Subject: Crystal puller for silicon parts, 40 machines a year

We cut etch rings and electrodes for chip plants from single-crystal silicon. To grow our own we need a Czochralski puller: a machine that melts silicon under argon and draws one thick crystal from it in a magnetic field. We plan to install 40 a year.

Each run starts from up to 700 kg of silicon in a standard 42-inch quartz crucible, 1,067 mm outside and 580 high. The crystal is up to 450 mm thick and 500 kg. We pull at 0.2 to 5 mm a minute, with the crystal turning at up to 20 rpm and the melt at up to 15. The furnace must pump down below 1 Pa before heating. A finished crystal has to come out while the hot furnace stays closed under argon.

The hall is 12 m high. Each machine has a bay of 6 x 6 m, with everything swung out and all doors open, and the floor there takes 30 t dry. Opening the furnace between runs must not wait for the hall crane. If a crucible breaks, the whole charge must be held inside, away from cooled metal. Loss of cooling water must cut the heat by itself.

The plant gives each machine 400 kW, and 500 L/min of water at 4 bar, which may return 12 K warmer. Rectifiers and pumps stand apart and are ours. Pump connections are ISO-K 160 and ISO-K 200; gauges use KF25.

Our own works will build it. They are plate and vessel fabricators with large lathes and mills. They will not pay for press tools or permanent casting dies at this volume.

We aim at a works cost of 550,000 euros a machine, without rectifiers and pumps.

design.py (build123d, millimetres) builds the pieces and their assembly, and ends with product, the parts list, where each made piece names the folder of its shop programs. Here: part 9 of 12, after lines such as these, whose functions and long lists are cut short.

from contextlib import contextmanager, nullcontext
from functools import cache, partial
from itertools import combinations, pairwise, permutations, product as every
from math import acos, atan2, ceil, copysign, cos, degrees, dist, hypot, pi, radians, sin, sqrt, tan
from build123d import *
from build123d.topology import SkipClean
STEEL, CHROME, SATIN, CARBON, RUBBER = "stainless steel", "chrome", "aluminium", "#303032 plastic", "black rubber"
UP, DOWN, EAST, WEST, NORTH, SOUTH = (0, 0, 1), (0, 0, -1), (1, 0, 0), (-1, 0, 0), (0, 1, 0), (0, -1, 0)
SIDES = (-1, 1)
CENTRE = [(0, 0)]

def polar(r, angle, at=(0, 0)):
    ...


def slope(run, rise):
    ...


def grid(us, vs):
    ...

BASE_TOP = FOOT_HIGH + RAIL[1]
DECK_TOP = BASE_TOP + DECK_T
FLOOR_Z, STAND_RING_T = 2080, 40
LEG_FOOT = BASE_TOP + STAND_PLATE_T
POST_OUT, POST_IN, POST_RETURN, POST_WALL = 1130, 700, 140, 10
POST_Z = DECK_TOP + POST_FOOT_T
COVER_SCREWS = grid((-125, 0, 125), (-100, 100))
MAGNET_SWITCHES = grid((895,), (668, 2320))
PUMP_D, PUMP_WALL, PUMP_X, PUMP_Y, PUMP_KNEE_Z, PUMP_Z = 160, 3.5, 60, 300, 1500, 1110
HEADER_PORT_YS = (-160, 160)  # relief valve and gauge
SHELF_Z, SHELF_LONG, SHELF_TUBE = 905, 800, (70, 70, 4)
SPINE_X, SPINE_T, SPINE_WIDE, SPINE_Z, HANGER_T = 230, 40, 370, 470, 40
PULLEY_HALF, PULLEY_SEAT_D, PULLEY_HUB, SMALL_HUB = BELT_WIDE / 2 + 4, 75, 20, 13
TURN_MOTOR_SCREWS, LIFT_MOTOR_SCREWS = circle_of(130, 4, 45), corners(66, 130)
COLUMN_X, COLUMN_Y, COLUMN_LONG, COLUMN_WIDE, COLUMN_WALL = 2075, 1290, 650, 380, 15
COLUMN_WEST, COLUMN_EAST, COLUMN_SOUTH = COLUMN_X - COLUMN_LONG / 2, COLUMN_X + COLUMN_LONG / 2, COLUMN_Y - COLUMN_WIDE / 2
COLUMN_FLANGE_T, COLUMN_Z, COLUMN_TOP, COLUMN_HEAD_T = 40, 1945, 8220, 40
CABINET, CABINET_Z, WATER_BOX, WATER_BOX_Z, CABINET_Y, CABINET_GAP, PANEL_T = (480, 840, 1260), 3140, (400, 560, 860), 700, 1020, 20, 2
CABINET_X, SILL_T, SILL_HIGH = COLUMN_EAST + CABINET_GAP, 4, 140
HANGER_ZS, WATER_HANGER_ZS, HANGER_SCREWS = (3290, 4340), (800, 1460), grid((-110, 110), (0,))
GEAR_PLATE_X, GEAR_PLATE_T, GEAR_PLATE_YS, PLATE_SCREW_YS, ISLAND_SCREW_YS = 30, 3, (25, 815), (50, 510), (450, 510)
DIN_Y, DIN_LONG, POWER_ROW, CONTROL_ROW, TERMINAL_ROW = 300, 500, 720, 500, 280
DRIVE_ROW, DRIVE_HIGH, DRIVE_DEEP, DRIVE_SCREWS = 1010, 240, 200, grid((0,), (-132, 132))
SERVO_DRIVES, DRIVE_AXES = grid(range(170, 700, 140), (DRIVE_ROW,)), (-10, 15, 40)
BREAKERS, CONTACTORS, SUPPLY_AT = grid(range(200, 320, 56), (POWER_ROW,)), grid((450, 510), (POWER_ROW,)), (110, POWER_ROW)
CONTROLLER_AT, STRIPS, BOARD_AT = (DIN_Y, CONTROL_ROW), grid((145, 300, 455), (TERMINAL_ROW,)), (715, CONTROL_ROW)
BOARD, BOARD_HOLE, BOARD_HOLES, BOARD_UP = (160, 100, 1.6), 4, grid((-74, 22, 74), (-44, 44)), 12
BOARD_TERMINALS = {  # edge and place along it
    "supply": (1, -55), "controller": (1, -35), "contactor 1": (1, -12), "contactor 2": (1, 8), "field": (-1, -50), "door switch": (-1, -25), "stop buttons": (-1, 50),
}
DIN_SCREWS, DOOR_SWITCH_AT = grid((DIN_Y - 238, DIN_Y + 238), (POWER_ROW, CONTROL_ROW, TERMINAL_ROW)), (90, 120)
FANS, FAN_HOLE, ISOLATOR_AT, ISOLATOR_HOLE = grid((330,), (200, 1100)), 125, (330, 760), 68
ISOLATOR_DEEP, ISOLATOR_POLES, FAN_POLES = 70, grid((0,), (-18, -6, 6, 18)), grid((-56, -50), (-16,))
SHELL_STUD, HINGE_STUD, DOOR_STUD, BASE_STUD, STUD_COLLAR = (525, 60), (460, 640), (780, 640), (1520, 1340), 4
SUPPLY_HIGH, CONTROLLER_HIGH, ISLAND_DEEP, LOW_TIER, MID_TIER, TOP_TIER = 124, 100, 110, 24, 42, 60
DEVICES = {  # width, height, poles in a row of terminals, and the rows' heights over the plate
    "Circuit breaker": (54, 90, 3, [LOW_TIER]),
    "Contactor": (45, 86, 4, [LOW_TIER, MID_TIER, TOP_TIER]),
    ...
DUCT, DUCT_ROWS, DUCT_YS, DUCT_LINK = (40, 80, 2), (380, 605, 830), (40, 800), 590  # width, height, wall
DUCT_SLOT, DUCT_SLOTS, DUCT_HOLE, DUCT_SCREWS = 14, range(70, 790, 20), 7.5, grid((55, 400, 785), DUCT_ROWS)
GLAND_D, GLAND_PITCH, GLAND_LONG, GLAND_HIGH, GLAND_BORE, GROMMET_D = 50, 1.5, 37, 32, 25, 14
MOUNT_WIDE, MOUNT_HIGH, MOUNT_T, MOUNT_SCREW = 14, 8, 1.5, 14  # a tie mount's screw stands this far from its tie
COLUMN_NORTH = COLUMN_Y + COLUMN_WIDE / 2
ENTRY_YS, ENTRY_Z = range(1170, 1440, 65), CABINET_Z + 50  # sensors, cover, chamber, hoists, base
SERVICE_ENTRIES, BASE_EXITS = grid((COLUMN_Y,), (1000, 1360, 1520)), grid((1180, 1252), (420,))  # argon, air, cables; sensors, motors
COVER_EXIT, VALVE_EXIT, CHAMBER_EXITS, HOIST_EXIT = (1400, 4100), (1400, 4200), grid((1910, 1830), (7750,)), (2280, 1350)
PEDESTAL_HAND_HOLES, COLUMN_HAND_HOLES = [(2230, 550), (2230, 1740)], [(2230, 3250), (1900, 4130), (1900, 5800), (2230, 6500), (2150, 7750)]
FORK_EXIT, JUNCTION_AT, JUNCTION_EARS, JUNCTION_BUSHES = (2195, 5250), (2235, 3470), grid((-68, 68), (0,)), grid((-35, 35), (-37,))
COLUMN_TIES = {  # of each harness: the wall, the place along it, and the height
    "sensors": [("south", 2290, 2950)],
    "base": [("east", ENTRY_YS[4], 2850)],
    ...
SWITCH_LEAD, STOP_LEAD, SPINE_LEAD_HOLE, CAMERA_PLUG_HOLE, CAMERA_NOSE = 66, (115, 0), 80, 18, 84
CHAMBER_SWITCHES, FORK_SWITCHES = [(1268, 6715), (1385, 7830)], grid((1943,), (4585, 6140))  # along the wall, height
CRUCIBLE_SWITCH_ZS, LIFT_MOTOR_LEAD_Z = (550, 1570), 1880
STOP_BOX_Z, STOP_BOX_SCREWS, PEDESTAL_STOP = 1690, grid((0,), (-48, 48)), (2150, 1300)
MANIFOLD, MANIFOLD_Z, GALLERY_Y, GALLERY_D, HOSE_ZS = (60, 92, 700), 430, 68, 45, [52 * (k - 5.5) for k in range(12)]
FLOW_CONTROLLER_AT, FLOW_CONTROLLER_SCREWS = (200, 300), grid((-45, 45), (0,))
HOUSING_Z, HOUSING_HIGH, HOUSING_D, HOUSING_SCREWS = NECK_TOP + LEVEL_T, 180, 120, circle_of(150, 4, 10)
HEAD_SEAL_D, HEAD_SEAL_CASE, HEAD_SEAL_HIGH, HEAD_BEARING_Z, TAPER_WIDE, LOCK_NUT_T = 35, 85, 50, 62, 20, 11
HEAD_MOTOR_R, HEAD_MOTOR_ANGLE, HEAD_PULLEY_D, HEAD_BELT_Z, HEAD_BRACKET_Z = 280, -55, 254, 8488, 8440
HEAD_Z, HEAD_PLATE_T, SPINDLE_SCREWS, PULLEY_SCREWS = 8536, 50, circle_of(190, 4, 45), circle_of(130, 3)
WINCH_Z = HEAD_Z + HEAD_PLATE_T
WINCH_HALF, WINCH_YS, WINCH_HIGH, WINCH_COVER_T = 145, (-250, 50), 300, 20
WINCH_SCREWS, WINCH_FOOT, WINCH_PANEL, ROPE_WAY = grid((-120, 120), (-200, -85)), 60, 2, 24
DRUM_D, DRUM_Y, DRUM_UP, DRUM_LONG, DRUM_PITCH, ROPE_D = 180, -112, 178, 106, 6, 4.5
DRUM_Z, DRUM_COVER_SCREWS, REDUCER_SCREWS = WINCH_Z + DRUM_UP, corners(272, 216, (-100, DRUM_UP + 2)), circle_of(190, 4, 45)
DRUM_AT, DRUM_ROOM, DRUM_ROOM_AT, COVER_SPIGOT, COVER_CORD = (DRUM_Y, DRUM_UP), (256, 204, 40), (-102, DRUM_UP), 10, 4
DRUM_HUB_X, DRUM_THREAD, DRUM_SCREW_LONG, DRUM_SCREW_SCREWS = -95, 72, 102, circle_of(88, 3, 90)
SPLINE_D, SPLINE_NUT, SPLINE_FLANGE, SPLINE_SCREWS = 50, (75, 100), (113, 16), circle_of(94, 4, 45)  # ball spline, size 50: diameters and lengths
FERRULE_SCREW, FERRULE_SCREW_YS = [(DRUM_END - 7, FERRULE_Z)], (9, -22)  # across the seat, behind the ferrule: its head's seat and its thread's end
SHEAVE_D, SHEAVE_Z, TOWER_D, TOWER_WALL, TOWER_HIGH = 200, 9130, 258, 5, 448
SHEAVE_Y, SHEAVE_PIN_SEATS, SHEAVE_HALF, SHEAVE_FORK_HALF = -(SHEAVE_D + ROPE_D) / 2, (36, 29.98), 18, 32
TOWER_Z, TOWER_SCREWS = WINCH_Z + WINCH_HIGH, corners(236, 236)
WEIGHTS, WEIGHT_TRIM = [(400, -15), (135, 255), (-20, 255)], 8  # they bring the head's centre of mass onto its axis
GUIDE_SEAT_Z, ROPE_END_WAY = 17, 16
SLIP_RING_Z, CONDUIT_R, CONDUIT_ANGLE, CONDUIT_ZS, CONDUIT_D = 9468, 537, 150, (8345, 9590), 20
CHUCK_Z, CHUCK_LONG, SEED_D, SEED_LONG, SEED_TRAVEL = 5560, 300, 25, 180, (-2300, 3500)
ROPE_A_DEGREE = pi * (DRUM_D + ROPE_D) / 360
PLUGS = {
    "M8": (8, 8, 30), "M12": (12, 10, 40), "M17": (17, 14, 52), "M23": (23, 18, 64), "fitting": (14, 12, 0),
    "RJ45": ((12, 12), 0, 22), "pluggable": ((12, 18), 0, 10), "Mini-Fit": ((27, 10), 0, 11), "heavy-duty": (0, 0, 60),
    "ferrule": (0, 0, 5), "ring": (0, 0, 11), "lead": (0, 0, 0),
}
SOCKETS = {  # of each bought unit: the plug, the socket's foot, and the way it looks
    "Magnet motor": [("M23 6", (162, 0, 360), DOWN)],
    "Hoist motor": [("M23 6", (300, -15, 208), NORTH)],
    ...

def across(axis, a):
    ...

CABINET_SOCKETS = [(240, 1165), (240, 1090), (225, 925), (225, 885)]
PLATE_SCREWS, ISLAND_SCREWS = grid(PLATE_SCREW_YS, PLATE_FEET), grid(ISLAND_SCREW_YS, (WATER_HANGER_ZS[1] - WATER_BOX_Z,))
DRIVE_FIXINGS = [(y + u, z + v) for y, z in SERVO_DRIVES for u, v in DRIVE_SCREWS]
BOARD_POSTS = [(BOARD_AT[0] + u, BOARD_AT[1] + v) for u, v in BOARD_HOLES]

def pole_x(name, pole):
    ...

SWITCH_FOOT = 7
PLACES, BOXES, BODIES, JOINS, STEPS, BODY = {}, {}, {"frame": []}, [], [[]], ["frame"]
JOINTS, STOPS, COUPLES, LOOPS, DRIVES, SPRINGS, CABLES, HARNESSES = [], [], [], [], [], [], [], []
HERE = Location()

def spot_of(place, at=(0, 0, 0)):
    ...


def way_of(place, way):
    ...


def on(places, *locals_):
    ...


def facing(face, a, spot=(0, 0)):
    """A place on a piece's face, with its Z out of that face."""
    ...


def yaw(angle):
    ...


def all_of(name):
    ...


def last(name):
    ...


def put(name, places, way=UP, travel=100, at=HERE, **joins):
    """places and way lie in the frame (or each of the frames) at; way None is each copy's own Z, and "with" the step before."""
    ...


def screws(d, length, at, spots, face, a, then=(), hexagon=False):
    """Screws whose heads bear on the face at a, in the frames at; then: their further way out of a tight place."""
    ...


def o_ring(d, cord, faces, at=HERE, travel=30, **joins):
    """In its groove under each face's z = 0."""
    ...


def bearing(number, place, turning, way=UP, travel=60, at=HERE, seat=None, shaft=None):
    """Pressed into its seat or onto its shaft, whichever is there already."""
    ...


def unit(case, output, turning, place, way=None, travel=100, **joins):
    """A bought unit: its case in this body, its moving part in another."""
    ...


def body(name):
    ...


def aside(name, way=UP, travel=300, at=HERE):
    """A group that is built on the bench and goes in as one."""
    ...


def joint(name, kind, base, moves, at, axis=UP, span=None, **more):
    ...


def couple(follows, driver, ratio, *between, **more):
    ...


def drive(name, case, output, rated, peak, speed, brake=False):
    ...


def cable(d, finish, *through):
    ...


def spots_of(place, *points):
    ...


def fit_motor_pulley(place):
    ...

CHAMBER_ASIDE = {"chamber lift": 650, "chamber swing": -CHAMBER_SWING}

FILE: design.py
def fit_winch():
    winch, axis, under_plate = Pos(0, 0, WINCH_Z), Pos(0, DRUM_Y, DRUM_Z), [(0, 0, -16), (0, -700, 0)]
    tower, sheave = Pos(0, SHEAVE_Y, TOWER_Z), Pos(0, SHEAVE_Y, SHEAVE_Z)
    put("Winch housing", winch)
    screws(12, 60, HERE, WINCH_SCREWS, "-Z", HEAD_Z + 15, under_plate)
    inside, outside = WINCH_HALF - COVER_SPIGOT, WINCH_HALF + WINCH_COVER_T
    seals = [winch * Pos(s * (WINCH_HALF + 0.375 * COVER_CORD), *DRUM_ROOM_AT) for s in SIDES]
    with aside("winch drive", WEST, 400):
        put("Drive cover", winch * Pos(-WINCH_HALF, 0))
        put("Cover seal", seals[0], EAST)
        bearing(6206, facing("-X", -inside), "drum shaft", EAST, at=axis, seat="Drive cover")
        with body("drum shaft"):
            put("Drum shaft", axis, EAST, 300, press="Bearing 6206 inner")
        o_ring(105, 5, facing("-X", -outside), axis, 300)
        unit("Winch motor", "Winch hub", "drum shaft", axis * Pos(-outside, 0), WEST, 300, clamp="Drum shaft")
        for u, v in REDUCER_SCREWS:
            screws(10, 35, axis, [(u, v)], "-X", -outside - 17, [(-5, 0, 0), (0, 3 * u, 3 * v)])
    with aside("seed drum", EAST, 400):
        put("Nut cover", winch * Pos(WINCH_HALF, 0))
        put("Cover seal", seals[1], WEST)
        bearing(6206, facing("+X", inside), "drum shaft", WEST, 120, axis, "Nut cover", "Drum shaft")
        put("Drum screw", axis * Pos(inside, 0), WEST)
        screws(6, 16, axis, DRUM_SCREW_SCREWS, "-X", inside - 5, [(-150, 0, 0)])
        with body("drum"):
            with aside("roped drum", WEST, 100):
                put("Seed drum", axis)
                screws(6, 25, axis, FERRULE_SCREW, "+Y", FERRULE_SCREW_YS[0])
            put("Spline nut", axis * Pos(DRUM_HUB_X, 0), WEST)
            screws(10, 35, axis, SPLINE_SCREWS, "-X", DRUM_HUB_X + 10.5)
    for face, s in (("-X", -1), ("+X", 1)):
        screws(8, 35, winch, DRUM_COVER_SCREWS, face, s * (WINCH_HALF + WINCH_COVER_T))
    o_ring(250, 5, tower)
    with aside("tower", [(0, 0, 100), (0, -700, 0)]):
        put("Tower lid", tower * Pos(0, 0, TOWER_HIGH))
        put("Tower tube", tower * Pos(0, 0, 15), DOWN, weld="Tower lid")
        put("Tower flange", tower, DOWN, weld="Tower tube")
        put("Slip ring post", Pos(0, 0, TOWER_Z + TOWER_HIGH), weld="Tower lid")
        o_ring(63, 3, facing("-Z", TOWER_HIGH - 20), tower, 500)
        with aside("sheave", DOWN, 500):
            with body("sheave"):
                put("Sheave", sheave)
                for x in (0, 2 - SHEAVE_HALF):
                    bearing(6206, facing("+X", x), "head", WEST, at=sheave, seat="Sheave")
            put("Sheave fork", sheave, travel=200)
            put("Sheave pin", sheave, WEST, press="Sheave fork, Bearing 6206 inner")
            put("Load cell", tower * Pos(0, 0, TOWER_HIGH - 20))
        put("Flange nut", tower * Pos(0, 0, TOWER_HIGH), travel=40)
    screws(8, 35, tower, TOWER_SCREWS, "+Z", 15)
    put("Counterweight", [winch * Pos(*at) for at in WEIGHTS])
    for x, y in WEIGHTS:
        screws(12, 60, HERE, [(x, y)], "-Z", HEAD_Z + 15, [(0, 0, -16), (2 * x, 2 * y, 0)])
    put("Weighing amplifier", winch * Pos(-330, 35), NORTH, 300)
    screws(6, 16, winch, grid((-330,), (50, 100)), "+Z", 4)


def fit_head():
    housing, motor, conduit = Pos(0, 0, HOUSING_Z), yaw(HEAD_MOTOR_ANGLE) * Pos(HEAD_MOTOR_R, 0, HEAD_BRACKET_Z), yaw(CONDUIT_ANGLE)
    upper, lower = housing * Pos(0, 0, HOUSING_HIGH - TAPER_WIDE), housing * facing("-Z", HEAD_BEARING_Z + TAPER_WIDE)
    with body("chamber"):
        o_ring(105, 5, housing)
        with aside("spindle housing"):
            put("Spindle housing", housing)
            put("Head motor bracket", Pos(-HEAD_MOTOR_R, 0), EAST, at=motor, weld="Spindle housing")
            put("Tie rib", facing("-Z", 0, (HOUSING_D / 2 - HEAD_MOTOR_R, 0)), EAST, 300, motor, weld="Spindle housing, Head motor bracket")
            put("Head conduit", Pos(0, 0, CONDUIT_ZS[0]), EAST, at=conduit, weld="Spindle housing")
            put("Thrust cup", upper, press="Spindle housing")
            with body("head"):
                put("Thrust cone", upper, "with")
                with aside("head spindle"):
                    put("Head spindle", housing, press="Thrust cone")
                    put("Head pulley", Pos(0, 0, HEAD_BELT_Z), DOWN, 250)
                    screws(10, 35, HERE, PULLEY_SCREWS, "-Z", HEAD_BELT_Z + 11 - PULLEY_HALF)
                    put("Rope guide", housing * Pos(0, 0, GUIDE_SEAT_Z), travel=250, rests="Head spindle")
            put("Thrust cup", lower, DOWN, press="Spindle housing")
            with body("head"):
                put("Thrust cone", lower, "with", press="Head spindle")
                put("Lock nut", housing * Pos(0, 0, HEAD_BEARING_Z - LOCK_NUT_T), DOWN)
            put("Head seal", housing, DOWN, press="Spindle housing")
        screws(10, 35, housing, HOUSING_SCREWS, "+Z", 14)
        put("Turn motor", motor * yaw(-90), [(0, 0, -65), (*polar(300, HEAD_MOTOR_ANGLE), 0)])  # its socket looks to the back
        with body("head motor"):
            put("Turn motor shaft", motor, "with")
        screws(8, 35, motor, TURN_MOTOR_SCREWS, "+Z", 15)
        with body("head motor"):
            fit_motor_pulley(motor * Pos(0, 0, HEAD_BELT_Z - HEAD_BRACKET_Z))
        put("Head belt", yaw(HEAD_MOTOR_ANGLE) * Pos(0, 0, HEAD_BELT_Z), "wound")  # over the spindle's flange, before the plate goes on
        with body("head"):
            with aside("head plate"):
                put("Head plate", Pos(0, 0, HEAD_Z))
                o_ring(63, 3, facing("-Z", HEAD_Z))
            screws(12, 60, HERE, SPINDLE_SCREWS, "+Z", WINCH_Z - 15)
            o_ring(63, 3, Pos(0, 0, WINCH_Z))
            fit_winch()
        unit("Slip ring", "Slip ring rotor", "head", conduit * Pos(0, 0, SLIP_RING_Z), UP, 200)
        put("Conduit plate", Pos(0, 0, SLIP_RING_Z + 107), WEST, 200, conduit, weld="Head conduit")
        screws(6, 16, conduit, grid((-22, 22), (0,)), "+Z", SLIP_RING_Z + 112)
        put("Conduit clip", [Pos(CONDUIT_R, 0, z) for z in range(8455, 9500, 345)], EAST, at=conduit, clamp="Head conduit")
        put("Conduit clip", [Pos(r, 0, CONDUIT_ZS[1]) * Rot(0, 90, -90) for r in (440, 170)], SOUTH, at=conduit, clamp="Head conduit")
        put("Conduit clip", facing("+X", 440, (0, CONDUIT_ZS[0])), DOWN, 40, conduit, clamp="Head conduit")
    turns, rope_guide = [round(s / ROPE_A_DEGREE) for s in SEED_TRAVEL], (0, 0, HOUSING_Z + 2)
    joint("seed turn", "hinge", "chamber", "head", (0, 0, HOUSING_Z + HOUSING_HIGH - 8))
    joint("head motor", "hinge", "chamber", "head motor", spot_of(motor, (0, 0, -20)))
    # Over the furnace the winch pays out down to the melt; only the rest of its range, down to the cart, waits for the chamber to stand aside
    joint("seed winch", "hinge", "head", "drum shaft", (COVER_SPIGOT - WINCH_HALF - 8, DRUM_Y, DRUM_Z), WEST, turns, after=CHAMBER_ASIDE)
    joint("drum traverse", "slide", "drum shaft", "drum", (DRUM_HUB_X + 25, DRUM_Y, DRUM_Z), WEST)
    joint("sheave", "hinge", "head", "sheave", (0, SHEAVE_Y, SHEAVE_Z), WEST)
    joint("seed lift", "cord", "head", "seed", rope_guide, DOWN, SEED_TRAVEL)
    couple("head motor", "seed turn", None, last("Motor pulley"), "Head pulley-1", belt="Head belt-1")
    couple("drum traverse", "seed winch", DRUM_PITCH / 360, "Seed drum-1", "Drum screw-1")
    couple("seed lift", "seed winch", ROPE_A_DEGREE, drum="Seed drum-1")
    drive("seed turn", last("Turn motor"), last("Turn motor shaft"), 76, 150, 150)  # what the belt carries, 600 N
    drive("seed winch", "Winch motor-1", "Winch hub-1", 900, 1400, 9, True)
    over = [((0, 2 * SHEAVE_Y, DRUM_Z), UP)] + [((0, *polar(-SHEAVE_Y, a, (SHEAVE_Y, SHEAVE_Z))), (0, *polar(1, a - 90))) for a in range(180, -1, -45)]
    cable(ROPE_D, STEEL, *(("head", *leg) for leg in over), ("head", rope_guide, DOWN), ("seed", (0, 0, CHUCK_Z), DOWN))
    cable(10, STEEL, *(("seed", (0, 0, CHUCK_Z + z), DOWN) for z in (45, 0)))  # the swaged M10 stud that ends the rope


# --- Electrics, and lines for air, argon and water


HOSE, THIN_HOSE, BRAIDED, KF_END, DIP_TUBE = (28, RUBBER), (19, RUBBER), (26, STEEL), (40, STEEL), (14, "copper")
COIL_HOSE, COIL_TAIL, COIL_UNION, COUPLING = (12, "white plastic"), (16, "copper"), (16, STEEL), (38, STEEL)
CABINET_AT, SERVICES_AT = Pos(CABINET_X, CABINET_Y, CABINET_Z), Pos(CABINET_X, CABINET_Y, WATER_BOX_Z)
GEAR = CABINET_AT * Location(across("X", GEAR_PLATE_X))
ISLAND = SERVICES_AT * Location(across("X", PANEL_T)) * Pos(sum(ISLAND_SCREW_YS) / 2, ISLAND_SCREWS[0][1])
SWITCHES = {
    "magnet": [Location(Plane((POST_OUT - POST_WALL, *at), NORTH, WEST)) for at in MAGNET_SWITCHES],
    "crucible": [Location(Plane((SPINE_X + 10, SPINE_WIDE / 2, z), WEST, NORTH)) for z in CRUCIBLE_SWITCH_ZS],
    "chamber": [Location(Plane((COLUMN_WEST, y, z), SOUTH, WEST)) for y, z in CHAMBER_SWITCHES],
    "fork": [Location(Plane((x, COLUMN_SOUTH, z), WEST, SOUTH)) for x, z in FORK_SWITCHES],
    "door": [CABINET_AT * Location(Plane((CABINET[0] - SILL_T, *DOOR_SWITCH_AT), UP, WEST))],
}


def side_wall(at, size, spot):
    return at * Location(Plane((spot[0], size[1], spot[1]), WEST, NORTH))


def fit_switchgear(hangers):
    screws(12, 35, hangers, HANGER_SCREWS, "+X", CABINET_GAP + PANEL_T)
    with aside("mounting plate", [(50, 0, 0), (0, 0, 20), (600, 0, 0)]):
        put("Mounting plate", CABINET_AT)
        put("Device rail", [Pos(DIN_Y, z) for z in (POWER_ROW, CONTROL_ROW, TERMINAL_ROW)], at=GEAR)
        screws(6, 16, GEAR, DIN_SCREWS, "+Z", 1)
        put("Wiring duct", HERE, at=GEAR)
        screws(6, 16, GEAR, DUCT_SCREWS, "+Z", DUCT[2])
        for name, spots in (("Power supply", [SUPPLY_AT]), ("Circuit breaker", BREAKERS), ("Contactor", CONTACTORS), ("Controller", [CONTROLLER_AT]), ("Terminal strip", STRIPS)):
            put(name, [Pos(*at) for at in spots], at=GEAR, snap="Device rail")
        put("Servo drive", [Pos(*at) for at in SERVO_DRIVES], at=GEAR)
        screws(6, 16, GEAR, DRIVE_FIXINGS, "+Z", 4)
        put("Board support", [Pos(*at) for at in BOARD_POSTS], at=GEAR, snap="Mounting plate")
        put("Interlock board", Pos(*BOARD_AT, BOARD_UP), at=GEAR, snap="Board support")
    screws(6, 16, CABINET_AT, PLATE_SCREWS, "+X", PANEL_T + GEAR_PLATE_T)
    put("Cable gland", [facing("+X", CABINET_X + PANEL_T, (y, ENTRY_Z)) for y in ENTRY_YS], [(300, 0, 0), (0, 0, 150), (300, 0, 0)])
    put("Cabinet socket", [Pos(x, 0, up) for x, up in CABINET_SOCKETS], SOUTH, at=CABINET_AT, snap="Cabinet shell")
    for name, spots in (("Isolator", [ISOLATOR_AT]), ("Filter fan", FANS)):
        put(name, [side_wall(CABINET_AT, CABINET, at) for at in spots], None, snap="Cabinet shell")
    fit_switches(SWITCHES["door"], [(0, 0, 45), (300, 0, 0)])


def fit_services(hangers):
    put("Cable gland", [facing("+X", CABINET_X + PANEL_T, at) for at in SERVICE_ENTRIES], None, 50)
    put("Water manifold", Pos(CABINET_X + PANEL_T, COLUMN_Y, WATER_BOX_Z + MANIFOLD_Z), EAST, 450)
    screws(12, 60, hangers, HANGER_SCREWS, "+X", CABINET_GAP + PANEL_T + 25)
    wall = side_wall(SERVICES_AT, WATER_BOX, FLOW_CONTROLLER_AT)
    put("Flow controller", wall * facing("-Z", -PANEL_T), EAST, 350)
    screws(6, 16, wall, FLOW_CONTROLLER_SCREWS, "+Z", 0)
    put("Valve island", ISLAND, None, 500)
    screws(6, 16, SERVICES_AT, ISLAND_SCREWS, "+X", PANEL_T + 4)


def fit_switches(places, then=()):
    """then: the further way out, in the switch's own frame."""
    put("Limit switch", HERE, [(0, 0, 5), *then] if then else UP, 60, places)
    screws(6, 16, places, CENTRE, "+Z", SWITCH_FOOT, then)


def fit_stop_box(place):
    put("Stop box", place, None)
    screws(6, 16, place, STOP_BOX_SCREWS, "+Z", 4)


def fit_column_fittings():
    put("Cable gland", [facing("-X", COLUMN_WEST, at) for at in (*BASE_EXITS, COVER_EXIT, VALVE_EXIT)], None, 50)
    put("Cable gland", [facing("+Y", COLUMN_NORTH, at) for at in CHAMBER_EXITS], None, 50)
    put("Cable gland", Pos(*HOIST_EXIT, COLUMN_TOP + COLUMN_HEAD_T))
    box = Pos(JUNCTION_AT[0], COLUMN_SOUTH, JUNCTION_AT[1])
    put("Junction box", box, SOUTH)
    screws(6, 16, box, JUNCTION_EARS, "-Y", -4)
    fit_switches(SWITCHES["chamber"][:1])
    fit_switches(SWITCHES["fork"])
    fit_stop_box(facing("-Y", COLUMN_SOUTH, PEDESTAL_STOP))
    leads = on(SWITCHES["chamber"] + SWITCHES["fork"], Pos(-SWITCH_LEAD, 0)) + on(PLACES["Stop box"][-1], Pos(*STOP_LEAD))
    put("Grommet", leads, None, 20, press="Column channel, Pedestal channel")


def fit_hand_hole_covers():
    covers = [Pos(x, COLUMN_NORTH, z) * yaw(90) for x, z in PEDESTAL_HAND_HOLES + COLUMN_HAND_HOLES]
    put("Post cover", HERE, EAST, 15, covers)
    screws(6, 16, covers, COVER_SCREWS, "+X", 3)


def step_of(copy, steps):
    """The list of steps that puts a copy, and its place in that list."""
    for k, step in enumerate(steps):
        if found := (steps, k) if copy in step.get("put", ()) else step_of(copy, step.get("steps", ())):
            return found


def nearest(name, at):
    return min(all_of(name), key=lambda copy: (sum(max(low - v, v - high, 1) for v, (low, high) in zip(at, BOXES[copy])), dist(at, [sum(span) / 2 for span in BOXES[copy]])))


def place_of(copy):
    name, _, n = copy.rpartition("-")
    return PLACES[name][int(n) - 1]


def fit_onto(piece, name, place, how="weld"):
    """A tie mount or stud is welded or bonded on as soon as its piece is set up. Those of the column are screwed on through the hand holes, once it is painted."""
    host, (x, y, z) = nearest(piece, spot_of(place)), spot_of(place, (0, 0, 28))
    STEPS.append([])
    with body(next(owner for owner, members in BODIES.items() if host in members)):
        if how == "screw":
            u, up = min(COLUMN_HAND_HOLES, key=lambda hole: abs(hole[1] - z))
            way = [way_of(place.inverse(), move) for move in ((u - x, COLUMN_Y - y, up - z), (0, COLUMN_WIDE, 0)) if y > COLUMN_SOUTH]
            put(name, HERE, [(0, 0, 28), *way], at=place)
            screws(6, 16, place, [(-MOUNT_SCREW, 0)], "+Z", MOUNT_T, [(0, 0, 10), *way])
        else:
            put(name, place, None, 15, **{how: host})
    steps, k = step_of("@column" if how == "screw" else host, STEPS[0])
    steps[k + 1:k + 1] = STEPS.pop()
    return last(name)


def bent_way(start, leaving, corners_, end, arriving, r):
    """The points and the length of a way of straights, and of bends of radius r, that passes the corners."""
    out = back = 1
    for _ in range(25):
        knots = [start, start + leaving * out, *corners_, end - arriving * back, end]
        legs = [b - a for a, b in zip(knots, knots[1:])]
        turns = [radians(a.get_angle(b)) for a, b in zip(legs, legs[1:])]
        reach = [0, *(r * tan(min(turn, 2.2) / 2) + 0.1 for turn in turns), 0]
        out, back = (out + reach[1]) / 2 + 1, (back + reach[-2]) / 2 + 1
    points, length = [], sum(leg.length for leg in legs)
    for k, turn in enumerate(turns, 1):
        if turn > 0.05:
            cut = reach[k] * min(1, *(legs[j].length / (reach[j] + reach[j + 1]) for j in (k - 1, k)))
            a, b, radius = legs[k - 1].normalized(), legs[k].normalized(), cut / tan(turn / 2)
            inward, parts = (b - a * cos(turn)).normalized(), 1 + int(turn / 0.6)
            points += [knots[k] - a * cut + (a * sin(t) + inward * (1 - cos(t))) * radius for t in ((j + 0.5) * turn / parts for j in range(parts))]
            length -= 2 * cut - radius * turn
    return points, length


def hanging_way(a, b, length):
    """Points of a loop that hangs from two ties."""
    span = Vector(b.X - a.X, b.Y - a.Y)
    r = span.length / 2
    level = min((a.Z + b.Z + pi * r - length) / 2, a.Z - 20, b.Z - 20)
    return [Vector(a.X, a.Y, level - r * sin(radians(t))) + span * (1 - cos(radians(t))) / 2 for t in range(0, 181, 45)]


def plain(vector, digits=1):
    return [round(v, digits) + 0.0 for v in vector]


# Cables and hoses: kind, diameter, least inner bend radius in diameters, and the colours of their cores, by the pins of the plug
PHASES, M12_CORES = ("black", "brown", "grey", "green-yellow"), ("brown", "white", "blue", "black")
MOTOR = "6x2.5 screened motor cable with brake pair, 1000 V", 12.5, 5, (*PHASES, "red 0.75 mm2", "blue 0.75 mm2")
SERVO = "8x0.75 screened hybrid servo robot cable with brake and encoder pairs, 1000 V", 10.5, 5, (*PHASES, *(f"{colour} 0.34 mm2" for colour in ("red", "blue", "white", "violet")))
MULTICORE = "10x0.25 screened robot cable", 7.3, 5, ("white", "brown", "green", "yellow", "grey", "pink", "blue", "red", "black", "violet")
SCREENED, SENSOR, SUPPLY_LEAD = ("4x0.34 screened cable", 5.7, 5, M12_CORES), ("4x0.34 sensor cable", 5.2, 3, M12_CORES), ("2x0.75 cable", 6.2, 3, ("brown", "blue", "blue"))
ENCODER, CELL_LEAD, ETHERNET = ("2x0.14 screened twisted pair", 3, 5, ("white", "violet")), ("4x0.14 screened cable", 3.6, 5, M12_CORES), ("Cat6 screened cable", 6.5, 5, ())
AIR, ARGON = ("PU hose 8x6", 8, 3, ()), ("PTFE hose 10x8", 10, 4, ())
WIRE_DS, WIRE_COLOURS = {0.5: 1.72, 0.75: 2.33, 4: 4.2, 6: 4.78, 10: 5.71, 240: 22.5}, {"L1": "brown", "L2": "black", "L3": "grey", "PE": "green-yellow", "GND": "blue-white"}


class Harness:
    """Ends, holds and the runs between them. A pin's label is "net" or "net/wire"; a conductor joins the two pins that have the same."""

    def __init__(self, name, after=None):
        self.name, self.after = name, after or STEPS[0][-1]["put"][-1]
        self.ends, self.holds, self.runs, self.singles, self.cables = {}, {}, [], [], []
        self.nodes, self.labels, self.strands, self.taps = {}, {}, [], []
        HARNESSES.append(self)

    def end(self, name, copy, by, at, out, labels=(), exit_=None, frame=None, straight=8, **more):
        """at and out lie in the copy's frame; exit_, the way out of an angled plug, in the product's."""
        frame, (size, _, long) = frame or place_of(copy), PLUGS[by.split()[0]]
        at, out = Vector(spot_of(frame, at)), Vector(way_of(frame, out)).normalized()
        self.ends[name] = {**({"on": copy} if copy else {}), "by": by, "at": plain(at), "out": plain(out, 3), **({"exit": plain(exit_, 3)} if exit_ else {}), **more}
        self.nodes[name] = (at + out * (long - size / 2) + Vector(exit_) * size / 2, Vector(exit_), straight) if exit_ else (at + out * long, out, straight)
        self.labels[name] = {label: pin for pin, label in (labels.items() if isinstance(labels, dict) else enumerate(labels, 1)) if label}
        return name

    def plug(self, name, copy, labels=(), socket=0, **more):
        by, foot, out = SOCKETS[copy.rpartition("-")[0]][socket]
        return self.end(name, copy, by, tuple(Vector(foot) + Vector(out) * PLUGS[by.split()[0]][1]), out, labels, **more)

    def ferrules(self, name, copy, spots, out, labels, first=1):
        pins = {pin: at for pin, (at, label) in enumerate(zip(spots, labels), first) if label}
        middle = tuple(sum(v) / len(pins) for v in zip(*pins.values()))
        return self.end(name, copy, "ferrule", middle, out, dict(enumerate(labels, first)), pins={str(pin): plain(spot_of(place_of(copy), at)) for pin, at in pins.items()})

    def terminals(self, tag, side, labels, first=1, tier=0):
        """Ferrules in the poles on the top (side 1) or the bottom (side -1) of a device in the cabinet."""
        kind = TAGS[tag].rpartition("-")[0]
        _, high, _, tiers = DEVICES[kind]
        spots = [(pole_x(kind, first + k), side * high / 2, tiers[tier]) for k in range(len(labels))]
        return self.ferrules(f"{tag} {'top' if side > 0 else 'bottom'} {'ABC'[tier]}{first}", TAGS[tag], spots, (0, side, 0), labels, first)

    def lug(self, name, copy, face, out, labels, size=6, **more):
        return self.end(name, copy, f"ring M{size}", spot_of(place_of(copy), (0, 0, face)), out, labels, frame=HERE, row=way_of(place_of(copy), UP), **more)

    def node(self, word, at, along, straight=0, hold=None):
        name = f"{word} {1 + sum(other.startswith(word) for other in self.nodes)}"
        self.nodes[name] = Vector(at), Vector(along).normalized(), straight
        if hold is not None:
            self.holds[name] = hold
        return name

    def tie(self, piece, at, normal, along, frame=HERE, how="weld", **more):
        """A cable tie on a mount that stands on a piece's face; along is the way in which the runs are written."""
        place = frame * Location(Plane(at, along, normal))
        return self.node("tie", spot_of(place), way_of(place, EAST), 12, {"tie": fit_onto(piece, "Tie mount", place, how), **more})

    def ties(self, piece, spots, *ways, **more):
        return [self.tie(piece, at, *ways, **more) for at in spots]

    def column_ties(self, name, along=UP):
        walls = {"east": ("-X", INNER_EAST), "west": ("+X", INNER_WEST), "south": ("+Y", INNER_SOUTH), "front": ("-Y", COLUMN_SOUTH)}
        faces = [facing(*walls[wall], at) for wall, *at in COLUMN_TIES[name]]
        places = [Location(Plane(spot_of(face), UP, way_of(face, UP))) for face in faces]
        return [self.node("tie", spot_of(place), along, 12, {"tie": fit_onto("Column channel", "Tie mount", place, "screw")}) for place in places]

    def gland(self, near, along, grips=True):
        copy = nearest("Cable gland", near)
        return self.node("gland", spot_of(place_of(copy), (0, 0, GLAND_HIGH - 9)), along, 9, {"by": copy} if grips else None)

    def grommet(self, near):
        place = place_of(nearest("Grommet", near))
        return self.node("grommet", spot_of(place, (0, 0, -COLUMN_WALL / 2)), way_of(place, UP), 10)

    def breakout(self, at, along):
        return self.node("breakout", at, along, hold={})

    def run(self, *via, **more):
        """Ends and holds in turn, with the corners between them; a number is the free length of a loop."""
        self.runs.append((via, more))

    def cable(self, kind, a, b, amps=0.1, brake=0.1):
        name, d, bend, colours = kind
        cores = []
        for label in [label for label in self.labels[b] if label in self.labels[a]] if colours else ():
            net, pins = label.split("/")[0], [self.labels[end].pop(label) for end in (a, b)]
            load = 0 if net == "PE" else brake if "BRAKE" in net else 0.1 if "DATA" in net else amps
            cores.append([net, *map(str, pins), colours[pins[1] - 1 if pins[1] <= len(colours) else len(cores)], load])
            if len(cores) == int(name.split("x")[0]):
                break
        self.cables.append({"kind": name, "d": d, "from": a, "to": b, **({"cores": cores} if cores else {"amps": amps} if kind == ETHERNET else {})})
        self.strands.append((a, b, d, bend))

    def wires(self, mm2, amps, grade="600 V", colour="blue"):
        """Single wires between all like labels that are still free."""
        for a, b in combinations(self.labels, 2):
            for label in [label for label in self.labels[a] if label in self.labels[b]]:
                net, _, wire = label.partition("/")
                kind = f"{mm2} mm2 {WIRE_COLOURS.get(net.split('_')[0], colour)} {grade}".strip()
                self.singles.append([net, *(f"{end}.{self.labels[end].pop(label)}" for end in (a, b)), kind, 0 if net == "PE" else LOADS.get(wire, amps)])
                self.strands.append((a, b, WIRE_DS[mm2], 2))

    def tap(self, name):
        """Leads an end's wires through the nearest slot of the duct."""
        u, v, w = spot_of(GEAR.inverse(), tuple(self.nodes[name][0]))
        slot_, row = (min(values, key=lambda value: abs(value - at)) for values, at in ((DUCT_SLOTS, u), (DUCT_ROWS, v)))
        side = copysign(1, v - row)
        down = [(u, (v + row + side * DUCT[0] / 2) / 2, w - 10)] if w > DUCT[1] else []
        self.taps.append(((slot_, row), [(slot_, row + side * (DUCT[0] / 2 + 5), min(w, TOP_TIER + 8)), *down], name))
        return name

    def ducted(self, tag, side, labels, first=1, tier=0):
        return [self.tap(self.terminals(tag, side, labels[k:k + 5], first + k, tier)) for k in range(0, len(labels), 5)][0]

    def lay_in_duct(self, up):
        """The loom lies at a height of its own in the duct, and breaks out at each tap."""
        stations = {at for at, _, _ in self.taps} | {(DUCT_LINK, row) for row in DUCT_ROWS}
        lines = [sorted(at for at in stations if at[1] == row) for row in DUCT_ROWS] + [sorted(at for at in stations if at[0] == DUCT_LINK)]
        ways = [[a, b] for line in lines for a, b in zip(line, line[1:])] + [[at, *spots_of(GEAR, *turns), name] for at, turns, name in self.taps]
        for at in sorted(stations):
            meeting, spot = [way if way[0] == at else way[::-1] for way in ways if at in way], spot_of(GEAR, (*at, up))
            ways = [way for way in ways if at not in way]
            if len(meeting) == 2:
                ways.append([*meeting[0][:0:-1], spot, *meeting[1][1:]])
            else:
                name = self.breakout(spot, way_of(GEAR, EAST))
                ways += [[name, *way[1:]] for way in meeting]
        for way in ways:
            self.run(*way, dressed=True, **({"in": "Wiring duct-1"} if len(way) > 5 or "breakout" in way[0] and "breakout" in way[-1] else {}))

    def listed(self):
        """The product's entry: each tie sits on its mount, and each run is cut to the length of its way."""
        links = [pair for via, _ in self.runs for pair in pairwise(item for item in via if isinstance(item, str))]

        def way(a, b, before=None):
            onward = (way(n, b, a) for pair in links if a in pair for n in pair if n not in (a, before))
            return [a] if a == b else next(([a, *rest] for rest in onward if rest), None)

        strands = [(set(way(a, b)), d, bend) for a, b, d, bend in self.strands]
        passing = lambda *names: [d for on_way, d, _ in strands if on_way >= {*names}]
        across_ = lambda *names: sum(ds) if len(ds := passing(*names)) < 3 else 1.2 * hypot(*ds)
        nodes, runs = dict(self.nodes), []
        for name, hold in self.holds.items():
            if "tie" in hold:
                nodes[name] = Vector(spot_of(place_of(hold["tie"]), (0, 0, MOUNT_HIGH + 0.5 + across_(name) / 2))), *nodes[name][1:]
        for (a, *rest), more in self.runs:
            start, points, length, turns, loop = a, [], 0, [], 0
            for b in rest:
                if isinstance(b, int):
                    loop = b
                elif not isinstance(b, str):
                    turns.append(Vector(b))
                else:
                    (p, leaving, before), (q, arriving, behind) = nodes[a], nodes[b]
                    if loop:
                        points, length = turns or hanging_way(p, q, loop), loop
                    elif "dressed" in more:
                        points, length = turns, sum((n - m).length for m, n in pairwise([p, *turns, q]))
                    else:
                        r = 1.15 * max(d * bend for on_way, d, bend in strands if on_way >= {a, b}) + across_(a, b) / 2 + 2
                        arriving = -arriving if b in self.ends else arriving
                        bends, long = bent_way(p + leaving * before, leaving, turns, q - arriving * behind, arriving, r)
                        points, length = points + bends, length + before + long + behind
                    if b in self.ends or b in self.holds:
                        tied = {"cover": "ties"} if len(passing(a, b)) > 2 and not more else {}
                        runs.append({"via": [start, ceil(length), *map(plain, points), b], **more, **tied})
                        start, points, length = b, [], 0
                    else:
                        points += [q - arriving * behind, q + arriving * behind]
                    a, turns, loop = b, [], 0
        holds = {name: {**hold, "at": plain(nodes[name][0]), "along": plain(nodes[name][1], 3)} for name, hold in self.holds.items()}
        return {"name": self.name, "after": self.after, "ends": self.ends, "holds": holds, "runs": runs, "wires": self.singles, "cables": self.cables}


# The circuit. The devices in the cabinet, by their tags; the loads on the ten fused outputs of the 24 V supply, in A; the motors, by drive and axis, with their amps and their brakes'
TAGS = {"G1": "Power supply-1", "A1": "Controller-1"}
TAGS |= {f"{letter}{n}": f"{name}-{n}" for letter, name in (("F", "Circuit breaker"), ("K", "Contactor"), ("X", "Terminal strip"), ("T", "Servo drive")) for n in range(1, 5)}
LOADS = {"board": 0.8, "controller": 2, "T1": 3.5, "T2": 3.4, "T3": 1.8, "T4": 1.8, "island": 1.2, "lower fan": 0.2, "upper fan": 0.2, "console": 1}
MOTORS = {
    "magnet lift": (1, 0, 11, 2.3), "crucible lift": (1, 1, 2.2, 0.5), "crucible turn": (1, 2, 3, 0),
    "chamber hoist": (2, 0, 4.7, 1.3), "fork hoist": (2, 1, 4.7, 1.3),
    "chamber swing": (3, 0, 1.3, 0.4), "seed turn": (3, 1, 3, 0), "winch": (3, 2, 2.2, 0.5),
    "fork swing": (4, 0, 1.3, 0.4), "lifter 1": (4, 1, 0.7, 0.3), "lifter 2": (4, 2, 0.7, 0.3),
}


def net_of(name):
    return name.upper().replace(" ", "_")


def fed(load):
    return f"{'IN' if load == 'board' else net_of('24V ' + load)}/{load}", f"GND/{load}"


def phases(net="", wire=""):
    return tuple(f"L{n}{net}/{wire}" for n in (1, 2, 3))


def motor_pins(name):
    """Phases, earth, the brake and a servo's encoder pair."""
    pins = ("U", "V", "W", "PE", *(("BRAKE+", "BRAKE-") if MOTORS[name][3] else ("", "")), *(("DATA+", "DATA-") if MOTORS[name][2] < 4 else ()))
    return tuple(f"PE/{name}" if pin == "PE" else pin and net_of(f"{name} {pin}") for pin in pins)


def contact(a, b):
    return a, "", "", b

def switch_pins(name):
    return contact(f"SENSE/{name}", net_of(name))


def sensor_pins(name, switched=""):
    """Supply, 4 to 20 mA, 0 V and a switching output."""
    return f"SENSE/{name}", net_of(name), f"GND/{name}", switched


def used(labels):
    return tuple(label for label in labels if label)


BASE_SWITCHES, COLUMN_SWITCHES = ("magnet low", "magnet high", "crucible low", "crucible high"), ("chamber low", "fork low", "fork high", "chamber high")
COVER_SENSORS = {"screen 1": switch_pins("screen 1"), "screen 2": switch_pins("screen 2"), **{name: sensor_pins(name) for name in ("melt pyrometer", "heater pyrometer")}}
COVER_PINS = *motor_pins("lifter 1"), *motor_pins("lifter 2"), *used(sum(COVER_SENSORS.values(), ()))
FIELD = {  # what ends on the lower side of each terminal strip, from way 1 on, with the labels on the pins of its plug
    "X1": {
        "door switch": contact("STOP_2/door", "CHAIN"),
        **{name: switch_pins(name) for name in BASE_SWITCHES},
        "column box": (*map(net_of, COLUMN_SWITCHES), "SENSE/column box"),
        "island": (fed("island")[0], "", fed("island")[1]),
    },
    "X2": {
        "lower gauge": sensor_pins("lower gauge", "VENTED"),
        "cover": COVER_PINS[16:],
        "head box": ("UPPER_GAUGE", "WEIGHT", "", "", "SENSE/head box", "", "GND/head box"),
    },
    "X3": {
        "water chain": contact("+24V/water", "WATER"),
        "furnace stop": contact("+24V/stop", "STOP_1/furnace"),
        "pedestal stop": contact("STOP_1/pedestal", "STOP_3"),
        "lower fan": fed("lower fan"),
        "upper fan": fed("upper fan"),
    },
}
EARTH_WAY = 13  # the last six ways of X3 are earth terminals, joined by the rail
NEAR_WALL, FAR_WALL, CABINET_FLOOR, CABINET_ROOF = PANEL_T, CABINET[1] - PANEL_T, PANEL_T, CABINET[2] - PANEL_T
INNER_WEST, INNER_EAST, INNER_SOUTH = COLUMN_WEST + COLUMN_WALL, COLUMN_EAST - COLUMN_WALL, COLUMN_SOUTH + COLUMN_WALL
IN_PLACE = {"fitted_in_place": True}  # a field-wired plug, which goes on once its cable is threaded


def in_gear(*points):
    return spots_of(GEAR, *points)


def field_pins(name):
    return next(ways[name] for ways in FIELD.values() if name in ways)


def field_end(h, name):
    tag, ways = next(item for item in FIELD.items() if name in item[1])
    return h.terminals(tag, -1, used(ways[name]), 1 + used(sum(ways.values(), ())).index(used(ways[name])[0]))


def field_cable(h, name, kind, gland, end, amps=0.1):
    """From its ways on a strip to a gland of the cabinet, and on with the harness."""
    start = field_end(h, name)
    h.run(start, gland)
    h.cable(kind, start, end, LOADS.get(name, amps))
    return end


def field_plug(h, name, kind, gland, copy, **more):
    return field_cable(h, name, kind, gland, h.plug(name, copy, field_pins(name), **more))


def motor_plug(h, name, copy, **more):
    return h.plug(name, copy, motor_pins(name), **more)


def drive_trunk(h, n, ends):
    """The cables of a drive's motors: along the cabinet's roof, down its far wall and over its floor, in a lane of their own, to their gland."""
    y, lane, shell = ENTRY_YS[-n], 70 + 35 * n, (FAR_WALL - 21, CABINET_ROOF - 21, CABINET_FLOOR + 21)
    roof = h.ties("Cabinet end", [(u, CABINET_ROOF, lane) for u in sorted({min(SERVO_DRIVES[n - 1][0] + 160, 720), 720})], SOUTH, EAST, GEAR)
    wall = h.ties("Cabinet shell", [(FAR_WALL, v, lane) for v in (900, 450)], WEST, SOUTH, GEAR)
    gland = h.gland((CABINET_X, y, ENTRY_Z), WEST)
    floor = h.tie("Cabinet end", (600, CABINET_FLOOR, lane), NORTH, WEST, GEAR)
    h.run(*roof, *in_gear((shell[0], shell[1], lane)), *wall, *in_gear((shell[0], shell[2], lane)), floor, *in_gear((y - CABINET_Y, ENTRY_Z - CABINET_Z, lane)), gland)
    for name, end in ends.items():
        _, axis, amps, brake = MOTORS[name]
        start = h.plug(f"T{n} axis {axis + 1}", TAGS[f"T{n}"], motor_pins(name), axis, row=way_of(GEAR, UP), keyed="coding pins", **IN_PLACE)
        h.run(start, roof[0])
        h.cable(SERVO if amps < 4 else MOTOR, start, end, amps, brake)
    return gland


def network_cable(h, socket, gland, y, end, amps=0.1):
    """From the controller down the cabinet's near wall, away from the motors' cables."""
    (u, v, _), lane, z = SOCKETS["Controller"][socket][1], 160 + 25 * socket, ENTRY_Z - CABINET_Z
    start = h.plug(f"A1 port {socket + 1}", TAGS["A1"], socket=socket, keyed="coloured boot", **IN_PLACE)
    wall = h.ties("Cabinet shell", [(NEAR_WALL, up, lane) for up in (390, 130)], EAST, SOUTH, GEAR)
    h.run(start, *in_gear((DIN_Y + u, CONTROL_ROW + v, lane), (15, CONTROL_ROW + v, lane)), *wall, *in_gear((15, z, lane), (y - CABINET_Y, z, lane)), gland)
    h.cable(ETHERNET, start, end, amps)


def wire_mains():
    """Isolator, both contactors in series, then F2 for drive 1 and F3 for the others; F1 feeds the 24 V supply from ahead of the contactors."""
    h = Harness("Mains")
    inlet = h.ferrules("Q1", "Isolator-1", [(*at, -ISOLATOR_DEEP) for at in ISOLATOR_POLES], DOWN, (*phases(), "PE/inlet"))
    tie = h.tie("Mounting plate", (730, 700, 0), UP, SOUTH, GEAR, "glue")
    h.run(inlet, *in_gear((730, ISOLATOR_AT[1], ISOLATOR_AT[0] - GEAR_PLATE_X), (730, ISOLATOR_AT[1], 16)), tie, cover="spiral")
    h.taps.append(((730, DUCT_ROWS[1]), [], tie))
    h.ducted("K1", -1, phases())
    h.ducted("K1", -1, phases("", "F1"), tier=1)
    h.ducted("F1", -1, phases("", "F1"))
    for tag in ("K1", "K2"):
        h.ducted(tag, 1, phases("_K1"))
    for tier, tag in enumerate(("F2", "F3")):
        h.ducted("K2", -1, phases("_K2", tag), tier=tier)
        h.ducted(tag, -1, phases("_K2", tag))
    h.ducted("X3", 1, [f"PE/{tag}" for tag in ("G1", "T1", "T2", "T3", "T4", "inlet")], EARTH_WAY)
    h.wires(10, 20)
    h.ducted("F1", 1, phases("_F1"))
    h.tap(h.terminals("G1", -1, [label for pole in (*phases("_F1"), "PE/G1") for label in ("", pole)]))
    h.wires(4, 1)
    h.ducted("F2", 1, phases("_F2", "to T1"))
    h.ducted("F3", 1, phases("_F3", "to T2"))
    for n in range(1, 5):
        h.ducted(f"T{n}", -1, (*phases("_F2" if n == 1 else "_F3", f"to T{n}"), f"PE/T{n}"))
    for n in (2, 3):
        h.ducted(f"T{n}", -1, phases("_F3", f"to T{n + 1}"), 13)
    h.wires(4, 14)
    h.lay_in_duct(LOW_TIER)


def wire_control():
    """24 V, the interlocks, and the controller's inputs and outputs. The stop chain runs through both stop boxes, the console and the door switch;
    it drops each contactor, and with it one channel of the drives' safe torque off."""
    h = Harness("Control")
    for n, (labels, (edge, u)) in enumerate(zip((
        fed("board"),
        ("SAFE/A1", "WATER_OK", "VENTED_OK", "HOIST_ASK"),
        ("SAFE/K1", "GND/K1"),
        ("SAFE_2/K2", "GND/K2"),
        ("+24V/water", "WATER", "VENTED", "HEATER_ON", "HOIST_ON", "GND/heater"),
        ("STOP_2/door", "CHAIN"),
        ("+24V/stop", "STOP_1/furnace", "STOP_1/pedestal", "STOP_2/stop"),
    ), BOARD_TERMINALS.values()), 1):
        name = h.tap(h.end(f"J{n}", "Interlock board-1", "ferrule", (u, edge * (BOARD[1] / 2 - 2), 5), (0, edge, 0), labels))
        h.ends[name] = {"board": "Interlock board-1", "ref": name, "out": h.ends[name]["out"]}
    for tier, labels in enumerate(reversed(list(zip(*map(fed, LOADS)))), 1):
        h.ducted("G1", -1, labels, tier=tier)
    h.ducted("K1", -1, ("SAFE/K1", "GND/K1", "SENSE/mirror", "MIRROR_1"), tier=2)
    h.ducted("K2", -1, ("SAFE_2/K2", "GND/K2", "MIRROR_1", "MIRROR_2"), tier=2)
    for tag, net in (("K1", "SAFE"), ("K2", "SAFE_2")):
        h.ducted(tag, 1, [f"{net}/to T1"], 4, tier=2)
    for n in range(1, 5):
        onward = [f"{net}/to T{k}" for k in (n, n + 1) if k < 5 for net in ("SAFE", "SAFE_2")]
        h.ducted(f"T{n}", -1, [*fed(f"T{n}"), *onward, *["HOIST_ON"] * (n == 2)], 5, tier=1)
    h.ducted("A1", 1, fed("controller"), 6)
    h.ducted("A1", 1, ("SENSE/mirror", "MIRROR_2"), 31)
    h.ducted("A1", 1, ("SAFE/A1", "WATER_OK", "VENTED_OK", "HOIST_ASK"), 36)
    for tag, ways in FIELD.items():
        h.ducted(tag, 1, used(sum(ways.values(), ())))
    elsewhere = *field_pins("door switch"), *field_pins("island"), "VENTED"
    h.ducted("A1", -1, [label for tag in ("X1", "X2") for label in sum(FIELD[tag].values(), ()) if label not in elsewhere])
    upper, lower, lowest = h.ties("Cabinet shell", [(NEAR_WALL, v, 140) for v in (970, 760, 650)], EAST, SOUTH, GEAR)
    for k, (name, wired, screened) in enumerate((
        ("console", (*fed("console"), "STOP_3", "STOP_2/stop"), ("RS485_A", "RS485_B")),
        ("heater rectifiers", ("HEATER_ON", "GND/heater", "", ""), ("SIDE_SET", "BOTTOM_SET", "GND/heaters", "HEATERS_READY")),
        ("magnet rectifier", ("",) * 4, ("MAGNET_ON", "MAGNET_SET", "GND/magnet", "MAGNET_READY")),
        ("pump", ("",) * 4, ("PUMP_ON", "PUMP_READY", "GND/pump")),
    )):
        end = h.plug(name, f"Cabinet socket-{k + 1}", (*wired, *screened), row=list(EAST), keyed="a blanked cavity of its own")
        start = h.plug(f"A1 plug {k + 1}", TAGS["A1"], screened, 3 + k, row=list(UP), keyed="coding pins")
        h.run(end, upper if k < 2 else lower)
        h.run(lowest, *in_gear((25, 580, 150), (145 + 20 * k, CONTROL_ROW + 16, 160)), start)
        h.cable(SCREENED, start, end)
    h.run(upper, lower, lowest)
    h.taps.append(((DUCT_YS[0], DUCT_ROWS[1]), [(15, DUCT_ROWS[1], TOP_TIER), (15, 720, 140)], lower))
    h.wires(0.75, 0.3, "")
    h.lay_in_duct(TOP_TIER)


def wire_cabinet():
    """The drives' bus, the fans, the door's switch and the shell's earth bond."""
    for n in range(1, 5):
        h = Harness(f"Drive bus {n}")
        start = h.plug("A1 port 3", TAGS["A1"], socket=2, keyed="coloured boot") if n == 1 else h.plug(f"T{n - 1} out", TAGS[f"T{n - 1}"], socket=4, keyed="its length")
        end, lane = h.plug(f"T{n} in", TAGS[f"T{n}"], socket=3, keyed="its length"), DRIVE_DEEP + 80
        ahead = [(spot_of(GEAR, (0, 0, lane))[0], *h.ends[name]["at"][1:]) for name in (start, end)]
        h.run(start, ahead[0], *h.ties("Cabinet shell", [(NEAR_WALL, v, lane) for v in (670, 850) if n == 1], EAST, NORTH, GEAR), ahead[1], end)
        h.cable(ETHERNET, start, end)
    h = Harness("Fans")
    back, front = h.breakout(*in_gear((447, 170, MID_TIER)), DOWN), h.tie("Cabinet end", (700, CABINET_FLOOR, 353), NORTH, EAST, GEAR)
    h.run(back, *in_gear((447, 100, MID_TIER), (520, 80, 280), (560, 16, 353)), front)
    for n, name in enumerate(("lower fan", "upper fan"), 1):
        start, end = field_end(h, name), h.ferrules(name, f"Filter fan-{n}", [(x, -FAN_HOLE / 2, z) for x, z in FAN_POLES], SOUTH, fed(name))
        h.run(start, back)
        past = h.ties("Cabinet shell", [(FAR_WALL, 200, 390), (FAR_WALL, 480, 353), (FAR_WALL, 860, 353)], WEST, NORTH, GEAR) if n == 2 else []
        h.run(front, *in_gear((FAR_WALL - 13, 16, 390 if past else 353)), *past, end)
        h.cable(SUPPLY_LEAD, start, end, LOADS[name])
    h = Harness("Door switch")
    start, end = field_end(h, "door switch"), h.plug("door switch", last("Limit switch"), field_pins("door switch"))
    h.run(start, *in_gear((80, 150, 70), (90, 14, 90)), h.tie("Cabinet end", (102, CABINET_FLOOR, 250), NORTH, UP, GEAR), *in_gear((102, 14, 414)), end)
    h.cable(SENSOR, start, end)
    h = Harness("Cabinet bond")
    h.run(h.terminals("X3", -1, ["PE"], EARTH_WAY + 5), h.lug("shell", "Earth stud-1", STUD_COLLAR, UP, ["PE"]))
    h.wires(10, 0)


def wire_sensors():
    """Switches, stop boxes, the lower gauge and the water box, apart from the motors' cables all the way."""
    h, y = Harness("Sensors"), ENTRY_YS[0]
    gland = h.gland((CABINET_X, y, ENTRY_Z), WEST)
    plug = lambda name, copy, kind=SENSOR, **more: field_plug(h, name, kind, gland, copy, **more)
    h.run(gland, (2300, y, ENTRY_Z), (2260, 1215, 3300), (JUNCTION_AT[0], 1215, JUNCTION_AT[1] - 24), plug("column box", "Junction box-1", MULTICORE))
    flange = h.tie("Column flange", (COLUMN_EAST - 75, 1240, COLUMN_Z - 20), WEST, DOWN)
    upper, lower = h.ties("Pedestal channel", [(2250, INNER_SOUTH, z) for z in (1660, 620)], NORTH, DOWN)
    h.run(gland, (2300, y, ENTRY_Z), *h.column_ties("sensors", DOWN), flange, upper, lower)
    h.run(upper, (2265, 1160, PEDESTAL_STOP[1]), h.grommet((2265, COLUMN_SOUTH, PEDESTAL_STOP[1])), plug("pedestal stop", "Stop box-2", **IN_PLACE))
    y, z = SERVICE_ENTRIES[2]
    box = h.tie("Water box end", (2580, y + 45, WATER_BOX_Z + WATER_BOX[2] - PANEL_T), DOWN, EAST)
    h.run(upper, (2270, 1150, z), (2300, y, z), h.gland((CABINET_X, y, z), EAST, False), box)
    bus = h.plug("island bus", "Valve island-1", socket=1, keyed="D-coded")
    network_cable(h, 0, gland, ENTRY_YS[0], bus)
    for end in (plug("water chain", "Water manifold-1", socket=25, keyed="red sleeve"), plug("island", "Valve island-1", SUPPLY_LEAD, keyed="T-coded"), bus):
        h.run(box, (2660, y + 45, z + 20), (2660, *h.ends[end]["at"][1:]), end)
    (y, z), lane = BASE_EXITS[0], 1422
    deck = h.ties("Deck plate", [(lane, v, DECK_TOP) for v in (1060, 760)], UP, SOUTH)
    inside = h.tie("Pedestal channel", (1950, INNER_SOUTH, z), NORTH, WEST)
    outside = h.tie("Long cross member", (1540, y, BASE_TOP), UP, WEST)
    rail = h.ties("Long rail", [(x, 530, BASE_TOP) for x in (1220, 800)], UP, WEST)
    h.run(lower, (2250, 1132, z), inside, h.gland((COLUMN_WEST, y, z), WEST, False), outside, (lane, y, DECK_TOP + 25), *deck, (lane, 530, DECK_TOP + 17), *rail)
    side = PUMP_Y + SHELF_TUBE[0] / 2
    shelf = h.tie("Shelf arm", (1485, side, 500), NORTH, UP), (1485, side + 12, SHELF_Z), h.tie("Shelf arm", (1850, side, SHELF_Z), NORTH, EAST)
    h.run(deck[1], (1485, 520, 330), (1485, side + 12, 330), *shelf, (2000, side + 12, SHELF_Z), (2000, side + 12, 1020), (2000, HEADER_PORT_YS[1], 1286), plug("lower gauge", "Vacuum gauge-1", SCREENED))
    wall, y = POST_OUT - POST_WALL, 790
    post = h.ties("Post shell", [(wall, y, z) for z in (590, 1000, 1400, 1800, 2230)], WEST, UP, after="@post 1")
    h.run(rail[0], (965, 545, 340), h.tie("Post foot", (965, 665, POST_Z), UP, NORTH), (965, 738, 350), (wall - 13, y, 480), *post)
    rib = Pos(SPINE_X + SPINE_T + 120, 165, SPINE_Z) * Rot(0, slope(FLOOR_Z - HANGER_T - SPINE_Z, 50), 0)
    edge = h.ties("Drive rib", [(0, 0, z) for z in (30, 520, 1000)], EAST, UP, rib)
    h.run(rail[1], (720, 470, 375), (660, 370, 385), h.tie("Stand plate", (600, 290, LEG_FOOT), UP, (-1, -1, 0)), (400, 165, 385), *edge)
    for n, (name, tie) in enumerate(zip(BASE_SWITCHES, (post[0], post[-1], edge[0], edge[-1])), 1):
        end = plug(name, f"Limit switch-{n}", **({"after": f"Limit switch-{n}"} if n < 3 else {}))
        x, v, z = h.ends[end]["at"]
        h.run(tie, (x, y, z) if n < 3 else (400, v, z), end)
    h.run(edge[-1], (430, 225, STOP_BOX_Z), plug("furnace stop", "Stop box-1"))
